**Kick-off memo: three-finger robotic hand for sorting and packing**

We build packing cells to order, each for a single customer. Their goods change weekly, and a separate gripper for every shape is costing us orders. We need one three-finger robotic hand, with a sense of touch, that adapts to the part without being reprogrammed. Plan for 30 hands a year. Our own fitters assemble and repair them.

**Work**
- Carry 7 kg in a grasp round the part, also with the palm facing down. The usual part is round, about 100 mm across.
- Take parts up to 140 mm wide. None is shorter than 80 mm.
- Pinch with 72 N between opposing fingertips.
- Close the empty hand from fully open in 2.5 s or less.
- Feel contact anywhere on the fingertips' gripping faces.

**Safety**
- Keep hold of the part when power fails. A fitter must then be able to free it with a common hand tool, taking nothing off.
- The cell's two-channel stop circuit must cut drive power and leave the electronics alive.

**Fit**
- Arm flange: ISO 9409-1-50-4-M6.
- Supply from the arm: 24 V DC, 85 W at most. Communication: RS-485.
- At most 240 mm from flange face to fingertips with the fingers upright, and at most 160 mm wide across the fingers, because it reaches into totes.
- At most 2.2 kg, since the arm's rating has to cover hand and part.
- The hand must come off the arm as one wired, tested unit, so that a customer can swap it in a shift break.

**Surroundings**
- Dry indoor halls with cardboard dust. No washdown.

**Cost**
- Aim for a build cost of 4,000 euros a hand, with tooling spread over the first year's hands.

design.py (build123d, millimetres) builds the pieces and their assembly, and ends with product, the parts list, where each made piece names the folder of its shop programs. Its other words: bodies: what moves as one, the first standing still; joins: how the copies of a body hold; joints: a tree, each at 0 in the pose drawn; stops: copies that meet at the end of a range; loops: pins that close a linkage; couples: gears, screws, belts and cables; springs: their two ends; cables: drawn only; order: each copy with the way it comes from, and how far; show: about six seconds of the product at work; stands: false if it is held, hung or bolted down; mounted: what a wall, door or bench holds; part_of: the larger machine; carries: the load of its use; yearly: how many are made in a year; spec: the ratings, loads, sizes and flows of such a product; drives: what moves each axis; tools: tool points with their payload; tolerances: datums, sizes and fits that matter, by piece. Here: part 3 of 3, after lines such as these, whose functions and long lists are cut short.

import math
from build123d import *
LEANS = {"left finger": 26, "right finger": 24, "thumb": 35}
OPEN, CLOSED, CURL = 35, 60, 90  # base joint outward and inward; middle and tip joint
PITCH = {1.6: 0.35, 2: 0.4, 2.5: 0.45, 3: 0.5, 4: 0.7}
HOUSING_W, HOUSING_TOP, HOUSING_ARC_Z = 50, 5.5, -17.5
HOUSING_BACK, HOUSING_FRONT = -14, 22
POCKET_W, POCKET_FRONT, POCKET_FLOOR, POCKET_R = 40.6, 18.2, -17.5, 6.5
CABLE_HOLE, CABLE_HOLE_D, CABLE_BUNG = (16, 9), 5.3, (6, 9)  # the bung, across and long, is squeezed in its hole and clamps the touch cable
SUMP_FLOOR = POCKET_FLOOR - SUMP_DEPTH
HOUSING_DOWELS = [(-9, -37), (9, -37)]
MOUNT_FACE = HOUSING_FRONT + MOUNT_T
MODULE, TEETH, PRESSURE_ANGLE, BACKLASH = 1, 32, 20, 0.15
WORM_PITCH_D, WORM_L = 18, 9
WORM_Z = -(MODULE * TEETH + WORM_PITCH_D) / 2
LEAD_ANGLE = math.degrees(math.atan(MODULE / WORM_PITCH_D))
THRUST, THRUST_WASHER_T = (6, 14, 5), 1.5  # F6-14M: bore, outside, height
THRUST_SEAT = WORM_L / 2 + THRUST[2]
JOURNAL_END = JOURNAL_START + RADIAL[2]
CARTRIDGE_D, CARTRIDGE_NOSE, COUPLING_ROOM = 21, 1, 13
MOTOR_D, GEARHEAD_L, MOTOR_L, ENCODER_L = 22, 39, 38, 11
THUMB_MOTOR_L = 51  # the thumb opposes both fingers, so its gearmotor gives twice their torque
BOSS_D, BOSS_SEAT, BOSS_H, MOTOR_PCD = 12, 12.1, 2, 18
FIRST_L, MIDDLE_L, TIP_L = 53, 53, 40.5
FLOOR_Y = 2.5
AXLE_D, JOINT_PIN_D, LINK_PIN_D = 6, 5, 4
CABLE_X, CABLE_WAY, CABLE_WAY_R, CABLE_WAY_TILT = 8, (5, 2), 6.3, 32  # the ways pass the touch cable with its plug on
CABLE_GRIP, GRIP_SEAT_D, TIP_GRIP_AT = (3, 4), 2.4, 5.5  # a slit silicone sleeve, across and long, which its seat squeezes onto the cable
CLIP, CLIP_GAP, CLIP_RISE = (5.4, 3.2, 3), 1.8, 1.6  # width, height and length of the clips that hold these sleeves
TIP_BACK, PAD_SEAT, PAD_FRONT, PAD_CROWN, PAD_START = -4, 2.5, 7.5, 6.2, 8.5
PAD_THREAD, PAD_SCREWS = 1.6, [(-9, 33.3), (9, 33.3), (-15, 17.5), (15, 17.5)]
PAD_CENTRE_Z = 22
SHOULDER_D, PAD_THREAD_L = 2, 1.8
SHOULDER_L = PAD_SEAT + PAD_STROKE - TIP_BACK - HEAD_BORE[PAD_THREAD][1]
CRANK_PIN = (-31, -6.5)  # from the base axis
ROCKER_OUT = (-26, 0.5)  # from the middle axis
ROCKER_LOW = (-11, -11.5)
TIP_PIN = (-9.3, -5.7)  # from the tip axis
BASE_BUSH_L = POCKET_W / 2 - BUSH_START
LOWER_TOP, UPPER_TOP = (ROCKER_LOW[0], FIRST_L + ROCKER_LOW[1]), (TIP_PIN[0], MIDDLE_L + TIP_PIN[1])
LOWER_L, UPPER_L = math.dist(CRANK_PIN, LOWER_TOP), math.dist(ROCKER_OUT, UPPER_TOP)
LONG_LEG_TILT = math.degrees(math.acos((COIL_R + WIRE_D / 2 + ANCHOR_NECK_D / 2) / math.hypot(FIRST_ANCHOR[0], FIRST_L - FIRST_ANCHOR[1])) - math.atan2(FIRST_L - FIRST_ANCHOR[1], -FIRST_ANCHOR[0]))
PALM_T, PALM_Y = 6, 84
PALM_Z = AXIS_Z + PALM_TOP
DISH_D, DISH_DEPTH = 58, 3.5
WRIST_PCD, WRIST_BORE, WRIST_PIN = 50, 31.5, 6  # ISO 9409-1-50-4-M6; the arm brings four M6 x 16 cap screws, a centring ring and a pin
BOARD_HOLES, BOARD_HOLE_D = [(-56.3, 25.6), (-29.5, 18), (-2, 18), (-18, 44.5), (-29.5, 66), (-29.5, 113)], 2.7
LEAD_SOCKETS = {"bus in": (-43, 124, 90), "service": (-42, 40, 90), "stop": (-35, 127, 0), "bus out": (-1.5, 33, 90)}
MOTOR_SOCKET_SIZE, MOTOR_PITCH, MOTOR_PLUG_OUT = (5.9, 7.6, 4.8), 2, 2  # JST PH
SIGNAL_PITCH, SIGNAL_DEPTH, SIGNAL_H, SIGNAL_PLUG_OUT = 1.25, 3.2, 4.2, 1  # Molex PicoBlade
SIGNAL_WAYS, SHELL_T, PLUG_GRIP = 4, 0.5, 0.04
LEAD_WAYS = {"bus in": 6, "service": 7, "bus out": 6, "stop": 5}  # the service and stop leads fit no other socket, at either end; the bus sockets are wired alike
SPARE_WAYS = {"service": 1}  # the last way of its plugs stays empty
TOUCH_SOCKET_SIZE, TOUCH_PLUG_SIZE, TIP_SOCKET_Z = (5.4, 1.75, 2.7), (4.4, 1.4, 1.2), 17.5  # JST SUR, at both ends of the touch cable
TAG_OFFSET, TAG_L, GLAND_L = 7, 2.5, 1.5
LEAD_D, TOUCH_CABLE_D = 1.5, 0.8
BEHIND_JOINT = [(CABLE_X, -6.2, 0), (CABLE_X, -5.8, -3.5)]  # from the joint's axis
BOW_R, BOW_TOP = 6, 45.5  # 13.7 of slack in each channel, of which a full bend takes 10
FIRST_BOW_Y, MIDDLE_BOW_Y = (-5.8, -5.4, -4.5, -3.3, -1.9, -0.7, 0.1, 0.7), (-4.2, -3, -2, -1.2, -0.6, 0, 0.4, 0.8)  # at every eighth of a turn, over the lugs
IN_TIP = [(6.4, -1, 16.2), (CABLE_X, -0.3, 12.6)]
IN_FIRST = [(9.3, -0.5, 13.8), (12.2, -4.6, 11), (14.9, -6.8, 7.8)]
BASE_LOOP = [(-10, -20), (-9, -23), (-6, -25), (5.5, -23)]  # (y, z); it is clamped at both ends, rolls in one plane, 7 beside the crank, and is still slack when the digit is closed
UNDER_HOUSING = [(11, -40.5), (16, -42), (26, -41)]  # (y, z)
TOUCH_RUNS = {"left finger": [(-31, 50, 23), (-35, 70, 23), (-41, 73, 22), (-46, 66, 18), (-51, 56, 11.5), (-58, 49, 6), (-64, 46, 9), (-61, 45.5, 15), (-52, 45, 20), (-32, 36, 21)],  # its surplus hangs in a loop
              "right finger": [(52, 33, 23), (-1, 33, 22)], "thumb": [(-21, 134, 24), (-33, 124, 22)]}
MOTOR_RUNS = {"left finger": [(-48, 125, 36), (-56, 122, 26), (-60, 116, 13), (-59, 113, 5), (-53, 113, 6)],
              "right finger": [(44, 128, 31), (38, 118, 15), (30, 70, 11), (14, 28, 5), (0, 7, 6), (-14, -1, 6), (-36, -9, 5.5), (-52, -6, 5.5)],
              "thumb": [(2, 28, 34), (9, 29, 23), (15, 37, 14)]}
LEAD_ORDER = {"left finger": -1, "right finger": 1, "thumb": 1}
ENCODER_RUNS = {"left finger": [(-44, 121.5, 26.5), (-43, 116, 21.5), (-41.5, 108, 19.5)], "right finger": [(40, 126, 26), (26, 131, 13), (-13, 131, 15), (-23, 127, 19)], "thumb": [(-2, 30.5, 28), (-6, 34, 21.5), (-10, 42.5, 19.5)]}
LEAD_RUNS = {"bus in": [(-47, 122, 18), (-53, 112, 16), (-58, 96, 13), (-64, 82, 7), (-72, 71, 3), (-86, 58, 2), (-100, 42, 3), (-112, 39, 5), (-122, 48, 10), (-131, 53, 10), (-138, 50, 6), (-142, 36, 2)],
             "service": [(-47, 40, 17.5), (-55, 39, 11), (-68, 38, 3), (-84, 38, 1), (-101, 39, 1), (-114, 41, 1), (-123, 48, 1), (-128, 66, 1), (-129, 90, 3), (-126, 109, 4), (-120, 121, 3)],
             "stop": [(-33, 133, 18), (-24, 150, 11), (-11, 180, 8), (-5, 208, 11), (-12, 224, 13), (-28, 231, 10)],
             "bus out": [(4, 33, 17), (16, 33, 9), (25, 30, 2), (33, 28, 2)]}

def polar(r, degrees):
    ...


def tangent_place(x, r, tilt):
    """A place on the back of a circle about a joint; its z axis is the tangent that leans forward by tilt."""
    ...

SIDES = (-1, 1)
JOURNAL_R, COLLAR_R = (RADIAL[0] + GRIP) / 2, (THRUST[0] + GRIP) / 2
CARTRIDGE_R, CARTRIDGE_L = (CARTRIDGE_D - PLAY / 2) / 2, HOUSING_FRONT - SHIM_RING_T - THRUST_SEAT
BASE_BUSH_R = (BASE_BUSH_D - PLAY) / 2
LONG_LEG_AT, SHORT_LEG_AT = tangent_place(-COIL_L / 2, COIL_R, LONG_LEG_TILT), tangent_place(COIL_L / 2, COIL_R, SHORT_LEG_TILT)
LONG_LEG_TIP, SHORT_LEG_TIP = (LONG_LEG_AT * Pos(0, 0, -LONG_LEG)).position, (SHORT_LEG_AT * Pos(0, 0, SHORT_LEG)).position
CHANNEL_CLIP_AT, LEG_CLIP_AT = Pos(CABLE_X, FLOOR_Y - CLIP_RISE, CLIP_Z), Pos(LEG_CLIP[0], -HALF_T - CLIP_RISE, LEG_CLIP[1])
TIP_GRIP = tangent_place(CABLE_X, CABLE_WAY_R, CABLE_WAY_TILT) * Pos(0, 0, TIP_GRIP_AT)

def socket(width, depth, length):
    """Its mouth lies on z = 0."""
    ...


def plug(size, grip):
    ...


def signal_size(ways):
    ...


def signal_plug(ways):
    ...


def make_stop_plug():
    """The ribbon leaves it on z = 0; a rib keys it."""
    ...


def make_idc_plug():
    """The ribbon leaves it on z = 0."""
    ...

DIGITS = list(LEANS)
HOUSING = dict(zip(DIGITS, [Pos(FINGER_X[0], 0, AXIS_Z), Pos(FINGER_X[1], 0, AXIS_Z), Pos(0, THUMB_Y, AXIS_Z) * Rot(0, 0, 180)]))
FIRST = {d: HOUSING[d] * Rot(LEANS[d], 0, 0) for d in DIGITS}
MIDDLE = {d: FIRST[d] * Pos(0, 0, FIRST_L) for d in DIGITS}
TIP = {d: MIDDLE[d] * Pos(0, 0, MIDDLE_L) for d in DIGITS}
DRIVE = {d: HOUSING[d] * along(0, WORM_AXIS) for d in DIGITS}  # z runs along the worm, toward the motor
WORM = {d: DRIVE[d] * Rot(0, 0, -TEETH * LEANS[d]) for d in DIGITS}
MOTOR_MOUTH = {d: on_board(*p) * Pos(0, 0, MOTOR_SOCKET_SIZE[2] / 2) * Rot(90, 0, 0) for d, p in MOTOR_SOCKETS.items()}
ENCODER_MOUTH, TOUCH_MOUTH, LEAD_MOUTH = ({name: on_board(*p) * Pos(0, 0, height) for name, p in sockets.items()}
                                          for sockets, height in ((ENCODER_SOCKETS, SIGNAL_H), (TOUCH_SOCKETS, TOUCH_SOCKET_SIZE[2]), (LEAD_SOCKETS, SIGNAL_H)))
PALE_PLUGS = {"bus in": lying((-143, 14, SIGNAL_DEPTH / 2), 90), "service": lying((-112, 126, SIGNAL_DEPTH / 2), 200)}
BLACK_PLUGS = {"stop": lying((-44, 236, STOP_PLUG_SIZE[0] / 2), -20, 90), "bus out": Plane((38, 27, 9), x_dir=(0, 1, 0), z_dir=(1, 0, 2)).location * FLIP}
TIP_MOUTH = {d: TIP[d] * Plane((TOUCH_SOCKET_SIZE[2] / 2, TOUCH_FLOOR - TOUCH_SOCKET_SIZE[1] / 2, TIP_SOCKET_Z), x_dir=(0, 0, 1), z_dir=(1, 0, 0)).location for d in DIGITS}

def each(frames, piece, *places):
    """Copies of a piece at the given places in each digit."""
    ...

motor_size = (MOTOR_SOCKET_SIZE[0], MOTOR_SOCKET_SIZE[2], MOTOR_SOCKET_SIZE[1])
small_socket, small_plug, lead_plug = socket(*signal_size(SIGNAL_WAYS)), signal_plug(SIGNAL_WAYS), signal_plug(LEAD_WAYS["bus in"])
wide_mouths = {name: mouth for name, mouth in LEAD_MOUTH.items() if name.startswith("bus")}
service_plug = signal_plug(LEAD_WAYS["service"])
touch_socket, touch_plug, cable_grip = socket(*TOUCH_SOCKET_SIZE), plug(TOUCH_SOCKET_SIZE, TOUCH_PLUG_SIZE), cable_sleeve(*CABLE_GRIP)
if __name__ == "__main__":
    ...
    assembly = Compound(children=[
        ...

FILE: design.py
        *each(MOTOR_MOUTH, plug(motor_size, (*motor_size[:2], MOTOR_PLUG_OUT))),  # Motor plug
        *each(ENCODER_MOUTH, small_socket),  # Encoder socket
        *each(ENCODER_MOUTH, small_plug),  # Encoder plug
        *each(TOUCH_MOUTH, touch_socket),  # Touch socket
        *each(TOUCH_MOUTH, touch_plug),  # Touch plug
        *each(wide_mouths, socket(*signal_size(LEAD_WAYS["bus in"]))),  # Lead socket
        *each(wide_mouths, lead_plug),  # Lead plug
        LEAD_MOUTH["stop"] * socket(*signal_size(LEAD_WAYS["stop"])),  # Stop socket-1
        LEAD_MOUTH["stop"] * signal_plug(LEAD_WAYS["stop"]),  # Stop plug-1
        LEAD_MOUTH["service"] * socket(*signal_size(LEAD_WAYS["service"])),  # Service socket-1
        LEAD_MOUTH["service"] * service_plug,  # Service plug-1
        PALE_PLUGS["bus in"] * lead_plug,  # Host plug-1
        PALE_PLUGS["service"] * service_plug,  # Programmer plug-1
        BLACK_PLUGS["stop"] * make_stop_plug(),  # Stop lead plug-1
        BLACK_PLUGS["bus out"] * make_idc_plug(),  # Ribbon plug-1
    ])


# ================================================================ the product
def point(frame, *p):
    return [round(v, 3) for v in (frame * Pos(*p)).position]


def way(frame, *v):
    return [round(c, 4) for c in (frame * Pos(*v)).position - frame.position]


def of(name, digit, each_digit=1, line=0):
    """The copies of a piece in one digit; line counts the places where the piece is used."""
    first = (line * len(DIGITS) + DIGITS.index(digit)) * each_digit
    return [f"{name}-{first + k + 1}" for k in range(each_digit)]


def one(name, digit, line=0):
    return of(name, digit, 1, line)[0]


def all_of(name, count):
    return [f"{name}-{k + 1}" for k in range(count)]


def motor_part(name, digit):
    return f"Thumb {name.lower()}-1" if digit == "thumb" else one(name, digit)


LINKS = ("Lower link", "Upper link")

GRIP_HOLDERS = ("First phalanx", "First phalanx", "Middle phalanx", "Fingertip")


def digit_bodies(d):
    joint = lambda k: [one("Joint pin", d, k), one("Joint spring", d, k), one("Spring sleeve", d, k), *of("Pivot washer", d, 2, k + 1), *of("Pivot screw", d, 2, k + 1)]
    channel = lambda k: [one("Spring anchor", d, k), *of("Anchor washer", d, 2, k), *of("Anchor screw", d, 2, k), one("Cable grip", d, k + 1)]
    return {
        f"{d} worm": [*(one(n, d) for n in ("Worm", "Coupling disc", "Motor coupling", "Set screw")), motor_part("Gearhead shaft", d), *of("Thrust bearing shaft washer", d, 2), *of("Worm bearing inner ring", d, 2)],
        f"{d} crank": [one("Worm wheel", d), one("Crank pin", d), *(c for n in ("Wheel bush", "Crank arm", "Crank dowel", "Crank pin screw") for c in of(n, d, 2))],
        f"{d} first phalanx": [one("First phalanx", d), *of("Base bush", d, 2), one("Cable grip", d), *channel(0)],
        f"{d} middle phalanx": [one("Middle phalanx", d), *of("Stop lever", d, 2), *joint(0), *channel(1)],
        f"{d} tip": [*(one(n, d) for n in ("Fingertip", "Bracket pin", "Touch board", "Tip socket", "Tip plug", "Pad plate", "Finger pad")), *joint(1), *of("Link spacer", d, 2, 1), *of("Pad magnet", d, 3), *of("Pad screw", d, 4),
                     one("Cable grip", d, 3), *(c for n in ("Tip bracket", "Bracket screw", "Bracket pin screw") for c in of(n, d, 2))],
        f"{d} rocker": [*(c for n in ("Rocker", "Rocker bush", "Rocker pin", "Rocker washer", "Link spacer", "Outer link spacer") for c in of(n, d, 2)), *of("Rocker pin screw", d, 4)],
        f"{d} lower link": [one("Lower link", d), *of("Link bush", d, 2)],
        f"{d} upper link": [one("Upper link", d), *of("Link bush", d, 2, 1)],
    }


def digit_joins(d):
    wheel, dowels = one("Worm wheel", d), of("Crank dowel", d, 2)
    pressed = [*((c, wheel) for c in (*of("Wheel bush", d, 2), *dowels)), *((dowels[0], arm) for arm in of("Crank arm", d, 2)),
               *((c, one("Gear housing", d)) for c in of("Housing dowel", d, 2)),
               (one("Cable bung", d), one("Gear housing", d)), *((one("Cable grip", d, k), one(holder, d)) for k, holder in enumerate(GRIP_HOLDERS)),
               *((c, one(link, d)) for k, link in enumerate(LINKS) for c in of("Link bush", d, 2, k)), *zip(of("Rocker bush", d, 2), of("Rocker", d, 2)),
               (one("Tip plug", d), one("Tip socket", d))]
    glued = [*((c, one("Pad plate", d)) for c in of("Pad magnet", d, 3)), *((c, one("Middle phalanx", d)) for c in of("Stop lever", d, 2))]
    return [*([a, b, "press"] for a, b in pressed), *([a, b, "glue"] for a, b in glued),
            [one("Tip socket", d), one("Touch board", d), "solder"], [one("Finger pad", d), one("Pad plate", d), "overmould"]]


def swing(pivot, point_at, degrees):
    """A (y, z) point turned inward about a pivot."""
    turn = complex(*polar(1, -degrees)) * (complex(*point_at) - complex(*pivot))
    return (pivot[0] + turn.real, pivot[1] + turn.imag)


def lever_turn(lever, link, end):
    """How far inward a lever about the origin turns when the far end of its link moves to end."""
    r, reach = math.hypot(*lever), math.hypot(*end)
    angle = math.atan2(end[1], end[0]) + math.acos((r**2 + reach**2 - link**2) / (2 * r * reach))
    return math.degrees(math.remainder(math.atan2(lever[1], lever[0]) - angle, math.tau))


def crank_lead(middle, tip):
    """How far the crank runs ahead of the first phalanx when the outer joints are bent."""
    rocker = middle + lever_turn(ROCKER_OUT, UPPER_L, swing((0, MIDDLE_L), UPPER_TOP, tip))
    return lever_turn(CRANK_PIN, LOWER_L, swing((0, FIRST_L), LOWER_TOP, rocker))


def digit_joints(d):
    inward, lean = way(HOUSING[d], -1, 0, 0), LEANS[d]
    hinge = lambda name, on, moves, at, **more: {"name": f"{d} {name}", "type": "hinge", "on": on if on == "frame" else f"{d} {on}", "moves": f"{d} {moves}", "at": at, "axis": inward, **more}
    still = lambda *names: {f"{d} {name}": 0 for name in names}
    return [
        # This is the crank's range with the digit straight; it runs up to 53 degrees further as the outer joints curl
        hinge("crank", "frame", "crank", point(HOUSING[d], 0, 0, 0), range=[lean - OPEN, lean + CLOSED], after=still("middle", "tip")),
        hinge("worm", "frame", "worm", point(DRIVE[d], 0, 0, 0), axis=way(HOUSING[d], 0, 1, 0)),
        # The worm holds this joint through the lower link, as long as the springs or an object keep the outer joints still
        hinge("base", "frame", "first phalanx", point(FIRST[d], 0, 0, 0), range=[lean - OPEN, lean + CLOSED], after=still("middle", "tip"), holds_by=[one("Worm", d), one("Worm wheel", d)]),
        # No drive sets the outer joints: the object stops one phalanx, and the links bend the next.
        hinge("middle", "first phalanx", "middle phalanx", point(MIDDLE[d], 0, 0, 0), range=[0, CURL], after=still("base", "tip")),
        hinge("tip", "middle phalanx", "tip", point(TIP[d], 0, 0, 0), range=[0, CURL], after=still("base", "middle")),
        hinge("rocker", "first phalanx", "rocker", point(MIDDLE[d], 0, 0, 0)),
        hinge("lower link", "crank", "lower link", point(FIRST[d], 0, *CRANK_PIN)),
        hinge("upper link", "rocker", "upper link", point(MIDDLE[d], 0, *ROCKER_OUT)),
    ]


def digit_loops(d):
    axis = way(HOUSING[d], -1, 0, 0)
    return [{"between": [f"{d} lower link", f"{d} rocker"], "at": point(MIDDLE[d], 0, *ROCKER_LOW), "axis": axis},
            {"between": [f"{d} upper link", f"{d} tip"], "at": point(TIP[d], 0, *TIP_PIN), "axis": axis}]


def digit_stops(d):
    first, middle = one("First phalanx", d), one("Middle phalanx", d)
    return [{"joint": f"{d} base", "at": LEANS[d] - OPEN, "between": [first, one("Back plate", d)]}, {"joint": f"{d} base", "at": LEANS[d] + CLOSED, "between": [first, one("Gear housing", d)]},
            {"joint": f"{d} middle", "at": 0, "between": [of("Stop lever", d, 2)[0], first]}, {"joint": f"{d} middle", "at": CURL, "between": [middle, first]},
            {"joint": f"{d} tip", "at": 0, "between": [of("Tip bracket", d, 2)[0], middle]}, {"joint": f"{d} tip", "at": CURL, "between": [one("Fingertip", d), middle]}]


def digit_springs(d):
    return [{"copy": one("Joint spring", d, k), "from": [f"{d} {inner}", point(frame[d], *LONG_LEG_TIP)], "to": [f"{d} {outer}", point(frame[d], *SHORT_LEG_TIP)]}
            for k, (frame, inner, outer) in enumerate(((MIDDLE, "first phalanx", "middle phalanx"), (TIP, "middle phalanx", "tip")))]


def cable(d, finish, stations):
    """stations: body, point and, where it is given, the direction; between them the cable runs smoothly."""
    points = [Vector(s[1]) for s in stations]
    ways = [Vector(s[2]) if len(s) > 2 else (points[k + 1] - points[k]).normalized() + (points[k] - points[k - 1]).normalized() for k, s in enumerate(stations)]
    return {"d": d, "finish": finish, "through": [[s[0], [round(c, 2) for c in p], [round(c, 3) for c in w.normalized()]] for s, p, w in zip(stations, points, ways)]}


def strands(start, between, end, finishes, d, pitches, roll=0):
    """Wires side by side between two places, each of which has its z axis along them and its x axis across them. They lie flat, and roll up on edge toward the end."""
    points = [start.position, *map(Vector, between), end.position]
    rows = [Vector(way(start, 1, 0, 0))]
    for k in range(1, len(points)):
        heading = points[min(k + 1, len(points) - 1)] - points[k - 1]
        row = Vector(way(end, 1, 0, 0)) if k == len(points) - 1 else Vector(UP).cross(heading).normalized().rotate(Axis((0, 0, 0), heading), roll * min(1, 2 * k / len(between)))
        rows.append(row if row.dot(rows[-1]) >= 0 else -row)
    gaps = [pitches[0], *[d] * len(between), pitches[1]]
    wires = []
    for n, finish in enumerate(finishes):
        line = [("frame", p + row * gap * (n - (len(finishes) - 1) / 2)) for p, row, gap in zip(points, rows, gaps)]
        wires.append(cable(d, finish, [(*line[0], way(start, 0, 0, 1)), *line[1:-1], (*line[-1], way(end, 0, 0, -1))]))
    return wires


def ribbon(start, between, end, ways, roll=0):
    return strands(start, between, end, ["#b9b9b9 plastic"] * ways, SIGNAL_PITCH, (SIGNAL_PITCH, SIGNAL_PITCH), roll)


def bow(ys):
    """Points and directions of the slack in a phalanx's channel: a quarter turn out, a half turn round and a quarter turn back into the clip."""
    c, ends = math.sqrt(0.5), [ys[0], *ys, FLOOR_Y - CLIP_RISE]
    steps = [(0, 0), (1 - c, c), (1, 1), (1 + c, 2 - c), (2, 2), (1 + c, 2 + c), (1, 3), (1 - c, 4 - c)]
    headings = [polar(math.pi * BOW_R / 2, -90 - 45 * turn) for turn in (0, 1, 2, 1, 0, -1, -2, -1)]
    return [((CABLE_X - BOW_R * aside, y, BOW_TOP - BOW_R * down), (dx, after - before, dz)) for (aside, down), (dx, dz), before, y, after in zip(steps, headings, ends, ys, ends[2:])]


def digit_cables(d):
    """Motor leads, encoder ribbon and touch cable.

    The touch cable is a ready-made robot lead of four AWG 36 fine-strand cores, rated for flexing at 5 diameters, with the same plug at each end, wired pin 1 to pin 1.
    Its free plug is threaded from the fingertip down through webs and housing; four grips and the bung then clamp it on both sides of every joint."""
    rear = DRIVE[d] * Pos(0, 0, MOUNT_FACE + GEARHEAD_L + (THUMB_MOTOR_L if d == "thumb" else MOTOR_L) + ENCODER_L)
    out, plug_end = Pos(0, 0, SIGNAL_PLUG_OUT), Pos(0, 0, TOUCH_PLUG_SIZE[2])
    run = lambda body, frame, points: [(body if body == "frame" else f"{d} {body}", point(frame[d], *p)) for p in points]
    guided = lambda body, frame, points: [(*run(body, frame, [p])[0], way(frame[d], *heading)) for p, heading in points]
    straight = lambda body, frame, place, *steps: guided(body, frame, [((place * Pos(0, 0, z)).position, way(place, *DOWN)) for z in steps])
    way_in, half, in_plane = tangent_place(CABLE_X, CABLE_WAY_R, CABLE_WAY_TILT), CABLE_GRIP[1] / 2, lambda points: [(CABLE_HOLE[0], *p) for p in points]
    touch = [(*run("tip", TIP_MOUTH, [plug_end.position])[0], way(TIP[d], 1, 0, 0)), *run("tip", TIP, IN_TIP), *straight("tip", TIP, way_in, TIP_GRIP_AT + half, TIP_GRIP_AT - half, 0),
             *run("middle phalanx", TIP, BEHIND_JOINT), *guided("middle phalanx", MIDDLE, bow(MIDDLE_BOW_Y)), *straight("middle phalanx", MIDDLE, CHANNEL_CLIP_AT, half, -half),
             *straight("middle phalanx", MIDDLE, way_in, 8, 0), *run("first phalanx", MIDDLE, BEHIND_JOINT), *guided("first phalanx", FIRST, bow(FIRST_BOW_Y)),
             *straight("first phalanx", FIRST, CHANNEL_CLIP_AT, half, -half), *run("first phalanx", FIRST, IN_FIRST), *straight("first phalanx", FIRST, LEG_CLIP_AT, half, -half),
             *run("frame", HOUSING, in_plane(BASE_LOOP)), *straight("frame", HOUSING, Pos(*CABLE_HOLE, SUMP_FLOOR), 0, -CABLE_BUNG[1]), *run("frame", HOUSING, in_plane(UNDER_HOUSING)),
             *(("frame", p) for p in TOUCH_RUNS[d]), ("frame", (TOUCH_MOUTH[d] * plug_end).position, DOWN)]
    return [*strands(rear * Pos(0, 0, TAG_L) * Rot(0, 0, 90), MOTOR_RUNS[d], MOTOR_MOUTH[d] * Pos(0, 0, MOTOR_PLUG_OUT), ["#c83246 plastic", "black plastic"][::LEAD_ORDER[d]], LEAD_D, (2 * TAG_OFFSET, MOTOR_PITCH)),
            *ribbon(rear * Pos(-TAG_OFFSET, 0, GLAND_L) * Rot(0, 0, 90), ENCODER_RUNS[d], ENCODER_MOUTH[d] * out, SIGNAL_WAYS),
            cable(TOUCH_CABLE_D, "#b9b9b9 plastic", touch)]


def lead_cables(name):
    """A ribbon from the controller to its loose plug."""
    out = Pos(0, 0, SIGNAL_PLUG_OUT)
    end = PALE_PLUGS[name] * out if name in PALE_PLUGS else BLACK_PLUGS[name]
    spare = SPARE_WAYS.get(name, 0)
    aside = Pos(-spare * SIGNAL_PITCH / 2, 0, 0)
    return ribbon(LEAD_MOUTH[name] * out * aside, LEAD_RUNS[name], end * aside, LEAD_WAYS[name] - spare, 90 if name == "stop" else 0)


def put(copies, direction=None, travel=30):
    return {"put": [copies] if isinstance(copies, str) else copies, **({"from": direction, "travel": travel} if direction else {})}


def digit_order(d):
    """Builds one digit with its housing as a module. The gears are greased, and the screws in pins and coupling take medium thread lock.

     A spring stands on its short leg, and winds itself, with 1.3 N, as its long leg slides under the anchor."""
    sides = [way(HOUSING[d], side, 0, 0) for side in SIDES]
    back, front = way(FIRST[d], 0, -1, 0), way(FIRST[d], 0, 1, 0)
    motor_side, plate_side = way(HOUSING[d], 0, 1, 0), way(HOUSING[d], 0, -1, 0)
    both = lambda copies, travel=12, order=1: [put(c, s, travel) for c, s in zip(copies, sides[::order])]
    pinned = lambda pin, k: [put(pin, sides[0], 55), *both(of("Pivot washer", d, 2, k)), *both(of("Pivot screw", d, 2, k))]
    anchored = lambda k: [put(one("Spring anchor", d, k), sides[0], 40), *both(of("Anchor washer", d, 2, k)), *both(of("Anchor screw", d, 2, k))]
    sprung = lambda k: [{"group": f"{d} spring {k + 1}", "steps": [put(one("Joint spring", d, k)), put(one("Spring sleeve", d, k), sides[0], 12)]},
                        put(f"@{d} spring {k + 1}", way(FIRST[d] * SHORT_LEG_AT, 0, 0, -1), 25)]
    along_leg = way(FIRST[d] * Rot(-LONG_LEG_TILT, 0, 0), 0, 0, 1)
    bearing = lambda names, k: [of(n, d, 2)[k] for n in names]
    thrust, radial = ("Thrust bearing shaft washer", "Thrust bearing housing washer"), ("Worm bearing inner ring", "Worm bearing outer ring")
    pins, pin_screws = of("Rocker pin", d, 2), of("Rocker pin screw", d, 4)
    return [
        # The pad leaves its mould with the plate in it
        {"group": f"{d} pad", "steps": [put(one("Pad plate", d)), put(one("Finger pad", d), front, 10), put(of("Pad magnet", d, 3), back, 10)]},
        {"group": f"{d} touch board", "steps": [put(one("Touch board", d)), put(one("Tip socket", d), back, 5), put(one("Tip plug", d), sides[1], 5)]},
        {"group": f"{d} tip", "steps": [put(one("Fingertip", d)), put(f"@{d} touch board", front, 15), put(one("Cable grip", d, 3), way(TIP[d] * TIP_GRIP, *DOWN), 10), put(f"@{d} pad", front, 15),
                                        put(of("Pad screw", d, 4), back, 10), put(of("Tip bracket", d, 2), back, 15), *sprung(1)]},
        {"group": f"{d} outer phalanges", "steps": [put(one("Middle phalanx", d)), put(of("Stop lever", d, 2), way(FIRST[d], *DOWN)), *anchored(1), put(f"@{d} tip", along_leg, 50),
                                                    *pinned(one("Joint pin", d, 1), 2), put(of("Bracket screw", d, 2), back, 12), put(one("Cable grip", d, 2), back, 20), *sprung(0)]},
        *({"group": f"{d} rocker {k + 1}", "steps": [put(of("Rocker", d, 2)[k]), put(of("Rocker bush", d, 2)[k], sides[k], 10)]} for k in range(2)),
        *({"group": f"{d} {link.lower()}", "steps": [put(one(link, d)), put(of("Link bush", d, 2, k), sides[0], 10)]} for k, link in enumerate(LINKS)),
        {"group": f"{d} phalanges", "steps": [put(one("First phalanx", d)), *({"put": [c], "path": [way(FIRST[d], -side * BASE_BUSH_L, 0, 0), way(FIRST[d], 0, 0, -15)]} for c, side in zip(of("Base bush", d, 2), SIDES)),
                                              *anchored(0), put(f"@{d} outer phalanges", along_leg, 50), put([f"@{d} rocker 1", f"@{d} rocker 2"], back, 25), *pinned(one("Joint pin", d), 1),
                                              put([one("Cable grip", d, k) for k in range(2)], back, 20)]},
        {"group": f"{d} crank", "steps": [put(one("Worm wheel", d)), *both(of("Wheel bush", d, 2)), put(of("Crank dowel", d, 2), sides[0], 20), *both(of("Crank arm", d, 2))]},
        {"group": f"{d} worm", "steps": [put(one("Worm", d)), *(put(bearing(names, k), side, 15) for names in (thrust, radial) for k, side in enumerate((plate_side, motor_side)))]},
        {"group": d, "steps": [
            put(one("Gear housing", d)), put(of("Housing dowel", d, 2), motor_side, 10), put(f"@{d} worm", motor_side, 40),
            *(put(one(name, d), motor_side, 20) for name in ("Bearing cartridge", "Worm shim", "Coupling disc")),
            put(one("Back plate", d), plate_side, 10), put(of("Back plate screw", d, 2), plate_side, 12), put(f"@{d} crank", UP, 40), put(f"@{d} phalanges", UP, 40),
            *pinned(one("Base axle", d), 0), put(one("Cable bung", d), DOWN, 15),
            put(f"@{d} lower link", back), put(one("Crank pin", d), sides[0]), *both(of("Crank pin screw", d, 2)),
            put(of("Link spacer", d, 2), back), put(pins[0], sides[0], 40), *both(pin_screws[:2]),
            put(f"@{d} upper link", back), put(of("Outer link spacer", d, 2), back), put(pins[1], sides[0], 40), *both(of("Rocker washer", d, 2)), *both(pin_screws[2:]),
            put(of("Link spacer", d, 2, 1), back), put(one("Bracket pin", d), sides[0], 40), *both(of("Bracket pin screw", d, 2))]},
    ]


def drive_order(d, mount):
    """A gearmotor with its coupling, on its mount."""
    plate_side = way(HOUSING[d], 0, -1, 0)
    return [{"group": f"{d} gearmotor", "steps": [put([motor_part(n, d) for n in ("Gearhead", "Motor", "Encoder", "Gearhead shaft")]), put(one("Motor coupling", d), plate_side, 12),
                                                  put(one("Set screw", d), way(WORM[d], 1, 0, 0), 8)]},
            {"group": f"{d} drive", "steps": [put(mount), put(f"@{d} gearmotor", way(HOUSING[d], 0, 1, 0), 20), put(of("Motor screw", d, 4), plate_side, 10)]}]


def housing_order(d):
    """The digit goes onto its mount with its own dowels; a screwdriver in the worm's rear slot turns the disc until the dogs drop in."""
    return [put(f"@{d}", way(HOUSING[d], 0, -1, 0)), put(of("Housing screw", d, 4), way(HOUSING[d], 0, 1, 0), 120)]


def pose(d, base, middle=0, tip=0):
    """A digit's joints, with base counted inward from upright; the base joint follows the others."""
    return {f"{d} crank": round(LEANS[d] + base + crank_lead(middle, tip), 2), f"{d} middle": middle, f"{d} tip": tip}


def grasp(finger, thumb, seconds):
    return {"move": {**pose(DIGITS[0], *finger), **pose(DIGITS[1], *finger), **pose("thumb", *thumb)}, "seconds": seconds}


def made(name, material, finish):
    return {"folder": name.lower().replace(" ", "_"), "material": material, "finish": finish}


def bought(name, material, finish, grams, **more):
    return {"bought": name, "material": material, "finish": finish, "grams": grams, **more}


def bright(name):
    return {"bought": name, "finish": "stainless steel"}


CONNECTORS = {"Motor": len(DIGITS), "Encoder": len(DIGITS), "Touch": len(DIGITS), "Lead": 2, "Stop": 1, "Service": 1}
SOCKETS, PLUGS = ([c for kind, count in CONNECTORS.items() for c in all_of(f"{kind} {half}", count)] for half in ("socket", "plug"))
ALUMINIUM, STAINLESS, PIN_STEEL = "aluminium 6061-T6", "stainless steel 303", "stainless steel 420"
GEARMOTORS = dict(zip(DIGITS, [(35, 320, 0.48, 1)] * 2 + [(44, 240, 0.98, 1.5)]))  # ratio, and rated rpm, N m and A
GEARMOTOR, THUMB_GEARMOTOR = ("planetary gear motor 22 mm, 24 V, {}:1, {} rpm, {} N m, {} A, brushes suppressed by capacitors, with encoder".format(*GEARMOTORS[d]) for d in DIGITS[1:])
THRUST_BEARING, RADIAL_BEARING = "miniature thrust ball bearing F6-14M, 6 x 14 x 5", "deep groove ball bearing 694 ZZ, 4 x 11 x 4"
GEARHEAD_THREADS = [{"male": False, "d": 2, "pitch": PITCH[2], "from": [x, y, 0], "to": [x, y, -4.5]} for x, y in (polar(MOTOR_PCD / 2, 45 + 90 * k) for k in range(4))]
UP, DOWN = [0, 0, 1], [0, 0, -1]
STALL_FRICTION = 0.12  # of the greased mesh, as the grip builds up
WORM_EFFICIENCY = math.tan(math.radians(LEAD_ANGLE)) / math.tan(math.radians(LEAD_ANGLE) + math.atan(STALL_FRICTION / math.cos(math.radians(PRESSURE_ANGLE))))
RATED_TORQUE = {d: round(torque * TEETH * WORM_EFFICIENCY, 1) for d, (_, _, torque, _) in GEARMOTORS.items()}  # N m at the crank
CRANK_SPEED = {d: 6 * rpm // TEETH for d, (_, rpm, _, _) in GEARMOTORS.items()}
SHUNT_OHMS = {d: 3.3 / (10 * amps) for d, (*_, amps) in GEARMOTORS.items()}  # at the full reference of 3.3 V each motor takes its rated current
PAYLOAD_KG, FINGER_NEWTONS = 7, round(1000 * RATED_TORQUE[DIGITS[0]] / (FIRST_L + MIDDLE_L + PAD_CENTRE_Z))
PINCH_NEWTONS = dict(zip(DIGITS, (FINGER_NEWTONS, FINGER_NEWTONS, 2 * FINGER_NEWTONS)))
FRAME_DOWELS = all_of("Frame dowel", 6)  # two each to wrist plate, palm plate and thumb mount

product = {
    "name": "Three-finger adaptive robot hand",
    "yearly": 30,
    "pieces": {
        **{n: made(n, ALUMINIUM, "aluminium") for n in ("Wrist plate", "Palm side", "Palm plate", "Finger mount", "Thumb mount", "Gear housing", "Back plate", "Bearing cartridge",
                                                               "Crank arm", "Lower link", "Upper link", "Rocker", "Tip bracket", "Stop lever", "Pad plate")},
        "Board tray": made("Board tray", "aluminium 5052-H32", "aluminium"),
        **{n: made(n, STAINLESS, "stainless steel") for n in ("Motor coupling", "Spring anchor")},
        **{n: made(n, PIN_STEEL, "stainless steel") for n in ("Base axle", "Joint pin", "Crank pin", "Rocker pin", "Bracket pin")},
        **{n: made(n, "PA12", "#eeeadf plastic") for n in ("First phalanx", "Middle phalanx", "Fingertip")},
        "Link spacer": made("Link spacer", "acetal (POM)", "#a8a8a8 plastic"),
        "Outer link spacer": made("Link spacer", "acetal (POM)", "black plastic"),
        "Spring sleeve": made("Spring sleeve", "acetal (POM)", "black plastic"),
        **{n: made(n, "FR4", "black plastic") for n in ("Controller board", "Touch board")},
        **{n: made(n, "alloy steel 42CrMo4", "steel") for n in ("Worm", "Coupling disc")},
        "Base bush": made("Base bush", "phosphor bronze", "bronze"),
        "Joint spring": made("Joint spring", "spring steel", "#77736e steel"),
        "Finger pad": made("Finger pad", "silicone", "#b4b4b4 rubber"),
        "Gearhead": bought(GEARMOTOR, "steel", "bright steel", 58, threads=GEARHEAD_THREADS),
        "Motor": bought(GEARMOTOR, "steel", "black paint", 66),
        "Encoder": bought(GEARMOTOR, "PA6-GF30", "black plastic", 6),
        "Gearhead shaft": bought(GEARMOTOR, "steel", "steel", 1.3),
        "Thumb gearhead": bought(THUMB_GEARMOTOR, "steel", "bright steel", 58, threads=GEARHEAD_THREADS),
        "Thumb motor": bought(THUMB_GEARMOTOR, "steel", "black paint", 95),
        "Thumb encoder": bought(THUMB_GEARMOTOR, "PA6-GF30", "black plastic", 6),
        "Thumb gearhead shaft": bought(THUMB_GEARMOTOR, "steel", "steel", 1.3),
        "Worm wheel": bought("throated worm wheel, module 1, 32 teeth, one start, right hand, for a worm of 18 mm, bore 10 H7, two dowel holes, bronze CuSn12", "phosphor bronze", "bronze", 59),
        "Worm bearing inner ring": bought(RADIAL_BEARING, "bearing steel 100Cr6", "ground steel", 0.5),
        "Worm bearing outer ring": bought(RADIAL_BEARING, "bearing steel 100Cr6", "ground steel", 1.2),
        "Thrust bearing shaft washer": bought(THRUST_BEARING, "bearing steel 100Cr6", "ground steel", 2),
        "Thrust bearing housing washer": bought(THRUST_BEARING, "bearing steel 100Cr6", "ground steel", 1.3),
        "Worm shim": bought("shim ring 15 x 21 x 0.5, steel, DIN 988", "steel strip, cold rolled", "steel", 0.666),
        "Wheel bush": bought("sintered bronze bush 6 x 10 x 6", "sintered bronze SINT-A50, oil-soaked", "bronze", 1.99),
        "Link bush": bought("wrapped composite bush 4 x 5.5 x 8", "steel with PTFE lining", "steel", 0.65),
        "Rocker bush": bought("plain sleeve bush 5 x 7 x 3, plastic", "filled pa6 with solid lubricant", "#eeeadf plastic", 0.08),
        "Cable bung": bought("slit silicone cable bung 0.8 x 6 x 9", "silicone", "#b4b4b4 rubber", 0.29),
        "Cable grip": bought("slit silicone sleeve 0.8 x 3 x 4", "silicone", "#eeeadf rubber", 0.03),
        "Board spacer": bought("round spacer M2.5 x 3, bore 2.7, outside 5, nylon", "pa6", "natural white nylon", 0.05),
        "Pad magnet": {"bought": "MAGNET 3x1"},
        "Crank dowel": {"bought": "ISO2338 3x16"},
        **{n: {"bought": "ISO2338 3x10"} for n in ("Housing dowel", "Shelf dowel", "Frame dowel")},
        **{n: bright("ISO4762 M3x10") for n in ("Thumb mount screw", "Housing screw")},
        "Wrist screw": bright("ISO4762 M4x16"),
        "Tray screw": bright("ISO4762 M2.5x8"),
        **{n: bright("ISO7380 M2.5x4") for n in ("Crank pin screw", "Rocker pin screw", "Bracket pin screw", "Anchor screw")},
        "Pivot screw": bright("ISO7380 M3x6"),
        "Pivot washer": {"bought": "ISO7089 M3", "finish": "blackened steel"},
        "Rocker washer": {"bought": "ISO7089 M2.5", "finish": "blackened steel"},
        "Anchor washer": bright("ISO7089 M2.5"),
        "Bracket screw": bright("TAPPING 2.5x10"),
        "Pad screw": bought("precision shoulder screw M1.6, shoulder 2 x 5, head 3", STAINLESS, "blackened steel", 0.2,
                            threads=[{"male": True, "d": PAD_THREAD, "pitch": PITCH[PAD_THREAD], "from": [0, 0, -SHOULDER_L], "to": [0, 0, -SHOULDER_L - PAD_THREAD_L]}]),
        "Back plate screw": {"bought": "ISO4762 M2.5x6", "finish": "blackened steel"},
        "Motor screw": {"bought": "ISO4762 M2x6"},
        "Set screw": {"bought": "ISO4026 M4x4"},
        "Palm screw": bright("ISO10642 M3x12"),
        "Shelf screw": bright("ISO7380 M4x10"),
        "Shelf washer": bright("ISO7089 M4"),
        "Board screw": {"bought": "ISO7380 M2.5x8"},
        "Board washer": {"bought": "ISO7089 M2.5"},
        "Supply terminal": bought("pluggable terminal header, Phoenix MC 1,5/2-G-3,81, 2 poles, 160 V, 8 A", "PBT-GF30", "#3f8f4f plastic", 0.8),
        "Motor socket": bought("connector header JST S2B-PH-K, 2 pins, 2 A", "PA6", "white plastic", 0.15),
        "Motor plug": bought("connector plug JST PHR-2 with crimp contacts, 2 A", "PA6", "white plastic", 0.12),
        "Encoder socket": bought("connector header Molex PicoBlade 53047-0410, 4 pins, 1 A", "PA6", "#dcd8a8 plastic", 0.1),
        "Encoder plug": bought("connector plug Molex PicoBlade 51021-0400 with crimp contacts, 1 A", "PA6", "#dcd8a8 plastic", 0.08),
        "Lead socket": bought("connector header Molex PicoBlade 53047-0610, 6 pins, 1 A", "PA6", "white plastic", 0.14),
        **{f"{n} plug": bought("connector plug Molex PicoBlade 51021-0600 with crimp contacts, 1 A", "PA6", "white plastic", 0.11) for n in ("Lead", "Host")},
        "Service socket": bought("connector header Molex PicoBlade 53047-0710, 7 pins, 1 A", "PA6", "white plastic", 0.16),
        **{f"{n} plug": bought("connector plug Molex PicoBlade 51021-0700 with crimp contacts, 1 A", "PA6", "white plastic", 0.12) for n in ("Service", "Programmer")},
        "Stop socket": bought("connector header Molex PicoBlade 53047-0510, 5 pins, 1 A", "PA6", "white plastic", 0.12),
        "Stop plug": bought("connector plug Molex PicoBlade 51021-0500 with crimp contacts, 1 A", "PA6", "white plastic", 0.1),
        "Stop lead plug": bought("connector plug Hirose DF3-5S-2C with crimp contacts, 5 ways, 3 A", "PA6", "black plastic", 0.3),
        "Tip socket": bought("connector header JST SM04B-SURS-TF, 4 pins, 0.5 A", "PA6", "black plastic", 0.03),
        "Touch socket": bought("connector header JST BM04B-SURS-TF, 4 pins, 0.5 A", "PA6", "black plastic", 0.03),
        **{f"{n} plug": bought("connector plug JST 04SUR-36L, 4 ways, 0.2 A", "PA6", "black plastic", 0.02) for n in ("Tip", "Touch")},
        "Ribbon plug": bought("IDC ribbon connector plug, 2 x 3 pins, 2.54 mm, 1 A", "PBT-GF30", "black plastic", 0.9),
    },
    "bodies": {"frame": ["Wrist plate-1"], **{name: copies for d in DIGITS for name, copies in digit_bodies(d).items()}},
    "joins": [*(join for d in DIGITS for join in digit_joins(d)), *([c, "Palm plate-1", "press"] for c in all_of("Shelf dowel", 2)),
              *([c, held, "press"] for c, held in zip(FRAME_DOWELS, ["Wrist plate-1"] * 2 + all_of("Palm side", 2) * 2)),
              *([c, "Controller board-1", "solder"] for c in ("Supply terminal-1", *SOCKETS)),
              *([p, s, "press"] for p, s in zip(PLUGS, SOCKETS))],  # the plugs hold by their friction locks, and pull out by hand
    "joints": [joint for d in DIGITS for joint in digit_joints(d)],
    "loops": [loop for d in DIGITS for loop in digit_loops(d)],
    "stops": [stop for d in DIGITS for stop in digit_stops(d)],
    "couples": [{"follows": f"{d} worm", "drive": f"{d} crank", "ratio": TEETH, "between": [one("Worm", d), one("Worm wheel", d)]} for d in DIGITS],
    "springs": [spring for d in DIGITS for spring in digit_springs(d)],
    # The drivers hold every motor to its rated current, so there is no higher peak. The worm locks itself, so there is no brake. A digit finds its home by opening onto its stop, at a low limit.
    "drives": [{"joint": f"{d} crank", "by": [motor_part("Gearhead", d), motor_part("Gearhead shaft", d)], "rated": RATED_TORQUE[d], "peak": RATED_TORQUE[d], "speed": CRANK_SPEED[d]} for d in DIGITS],
    # The payload is that of a grasp round an object. With the palm down, one of 100 mm hangs in the digits and asks 4.3 N m of the thumb, within its rated torque.
    "tools": [{"on": "Palm plate-1", "at": [0, PALM_Y, PALM_Z - DISH_DEPTH], "payload_kg": PAYLOAD_KG}],
    "carries": [{"on": ["Palm plate-1"], "newtons": round(9.81 * PAYLOAD_KG)}],
    # Rails: 24 V, 4 A from the arm at the supply terminal, behind a fuse, a reverse diode and a surge diode; 24 V, 4 A for the motors from it, through two MOSFETs in series,
    # each held on by one channel of the arm's stop button over the 5-way stop lead; 3.3 V, 1 A from a converter ahead of them, for logic, encoders and touch boards.
    # The microcontroller reads both channels and the rail behind each MOSFET, and keeps the bridges off if they disagree.
    # Each motor: its own DRV8870 bridge, limited to the motor's rated 1 A (the thumb's to its 1.5 A), over a red and a black 0.25 mm2 lead; an ADC reads the shunts, to notice contact.
    # Each encoder: a timer input, over a 4-way ribbon. Each touch board: the I2C bus, and 3.3 V behind a 100 mA resettable fuse of its own; at both ends 1 is GND, 2 SCL, 3 SDA and 4 3.3 V.
    # Host: RS-485 on the bus leads; programmer: SWD on the service lead, whose 7-way plugs fit no bus socket. There is no brake and no fan.
    "cables": [*(c for d in DIGITS for c in digit_cables(d)), *(c for name in LEAD_SOCKETS for c in lead_cables(name))],
    # The leads are plugged in from above, with the tray in the open, before it is screwed to the hand. The wrist plate goes on the arm alone; four screws from the sides then fix or free the whole hand.
    "order": [
        {"group": "board", "steps": [put("Controller board-1"), put(["Supply terminal-1", *SOCKETS], UP, 10)]},
        {"group": "controller", "steps": [put("Board tray-1"), put(all_of("Board spacer", len(BOARD_HOLES)), UP, 10), put("@board", UP),
                                          put(all_of("Board washer", len(BOARD_HOLES)), UP, 12), put(all_of("Board screw", len(BOARD_HOLES)), UP, 15),
                                          *(put(one("Motor plug", d), way(MOTOR_MOUTH[d], 0, 0, 1), 15) for d in DIGITS), put(PLUGS[len(DIGITS):], UP, 10)]},
        put("Wrist plate-1"), put(FRAME_DOWELS[:2], UP, 12),
        *({"group": f"side {k + 1}", "steps": [put(f"Palm side-{k + 1}"), put(FRAME_DOWELS[2 + k], UP, 10), put(FRAME_DOWELS[4 + k], [0, 1, 0], 10)]} for k in range(2)),
        *drive_order("thumb", "Thumb mount-1"), *digit_order("thumb"),
        *(step for d in DIGITS[:2] for step in (*drive_order(d, one("Finger mount", d)), *digit_order(d), {"group": f"{d} module", "steps": [put(f"@{d} drive"), *housing_order(d)]})),
        {"group": "hand", "steps": [
            put("@thumb drive"), put(["@side 1", "@side 2"], [0, -1, 0], 115), put(all_of("Thumb mount screw", 4), [0, 1, 0], 15), *housing_order("thumb"),
            put("Palm plate-1", UP), put(all_of("Palm screw", 4), UP, 15),
            *(step for d in DIGITS[:2] for step in (put(f"@{d} module", [0, -1, 0], 110), put(one("Shelf dowel", d), UP, 12), put(of("Shelf washer", d, 2), UP, 10), put(of("Shelf screw", d, 2), UP, 15))),
            put("@controller", DOWN, 35), put(all_of("Tray screw", 2), [-1, 0, 0], 12)]},
        put("@hand", UP, 40), *(put(all_of("Wrist screw", 4)[k::2], [side, 0, 0], 20) for k, side in enumerate(SIDES)),
        put(["Host plug-1", "Programmer plug-1", "Stop lead plug-1"], UP, 20), put("Ribbon plug-1", DOWN, 20),
    ],
    "show": [grasp((-35,), (-35,), 0.3), grasp((30,), (30,), 1.5), grasp((56,), (56,), 0.6), grasp((25,), (25,), 0.7), grasp((25, 0, 46), (25, 0, 46), 0.4), grasp((-10,), (-10,), 0.9),
             grasp((-10, 45), (-10, 45), 0.5), grasp((-10, 45, 60), (-10, 45, 60), 0.4), grasp((-10,), (-10,), 0.7), grasp((-25,), (-35,), 0.6)],

    "tolerances": {
        "Gear housing": {"general": "ISO 2768-mK", "datums": [[0, HOUSING_FRONT, 0], [CARTRIDGE_D / 2, 0, WORM_Z]],
                         "features": [{"at": [x, HOUSING_FRONT - 2, z], "size": "H7", "position": 0.03} for x, z in HOUSING_DOWELS]
                         + [{"at": [HOUSING_W / 2 - 2, 0, 0], "size": "H7", "position": 0.04},  # the axle's bore sets the gears' centre distance
                            {"at": [THRUST[1] / 2, -THRUST_SEAT, WORM_Z], "place": 0.05}]
                         + [{"at": [side * POCKET_W / 2, 0, -AXLE_D], "place": 0.02} for side in SIDES]},  # with the base bushes, the cheeks centre the wheel on the worm
        "Base bush": {"general": "ISO 2768-mK", "datums": [[BASE_BUSH_R, 0, 0], [AXLE_D / 2, 0, BASE_BUSH_L / 2]], "features": [{"at": [AXLE_D / 2 + 0.5, 0, BASE_BUSH_L], "place": 0.02}]},
        # With the housing's seat, these keep the worm's stack within the shims' range.
        "Worm": {"general": "ISO 2768-mK", "datums": [[0, COLLAR_R + 2, -WORM_L / 2], [JOURNAL_R, 0, JOURNAL_END - 1]], "features": [{"at": [0, COLLAR_R + 2, WORM_L / 2], "place": 0.05}]},
        "Bearing cartridge": {"general": "ISO 2768-mK", "datums": [[THRUST[1] / 2, 0, 0], [CARTRIDGE_R, 0, CARTRIDGE_L / 2]], "features": [{"at": [CARTRIDGE_R - 2, 0, CARTRIDGE_L], "place": 0.05}]},
        **{n: {"general": "ISO 2768-mK", "datums": [[0, HOUSING_FRONT, -5], [BOSS_SEAT / 2, HOUSING_FRONT + 2, WORM_Z]],
               "features": [{"at": [x, HOUSING_FRONT + 2, z], "size": "H7", "position": 0.03} for x, z in HOUSING_DOWELS]} for n in ("Finger mount", "Thumb mount")}},
    "stands": False,
    "mounted": ["Wrist plate-1"],
    "part_of": "robot arm",
    "spec": {"grams": 1600, "volts": 24, "watts": 85, "mates": [["Wrist plate-1", f"PCD {WRIST_PCD}"]],
             "loads": [{"on": one("Finger pad", d), "newtons": PINCH_NEWTONS[d], "way": way(TIP[d], 0, -1, 0), "at": point(TIP[d], 0, PAD_FRONT, PAD_CENTRE_Z)} for d in DIGITS]},
}
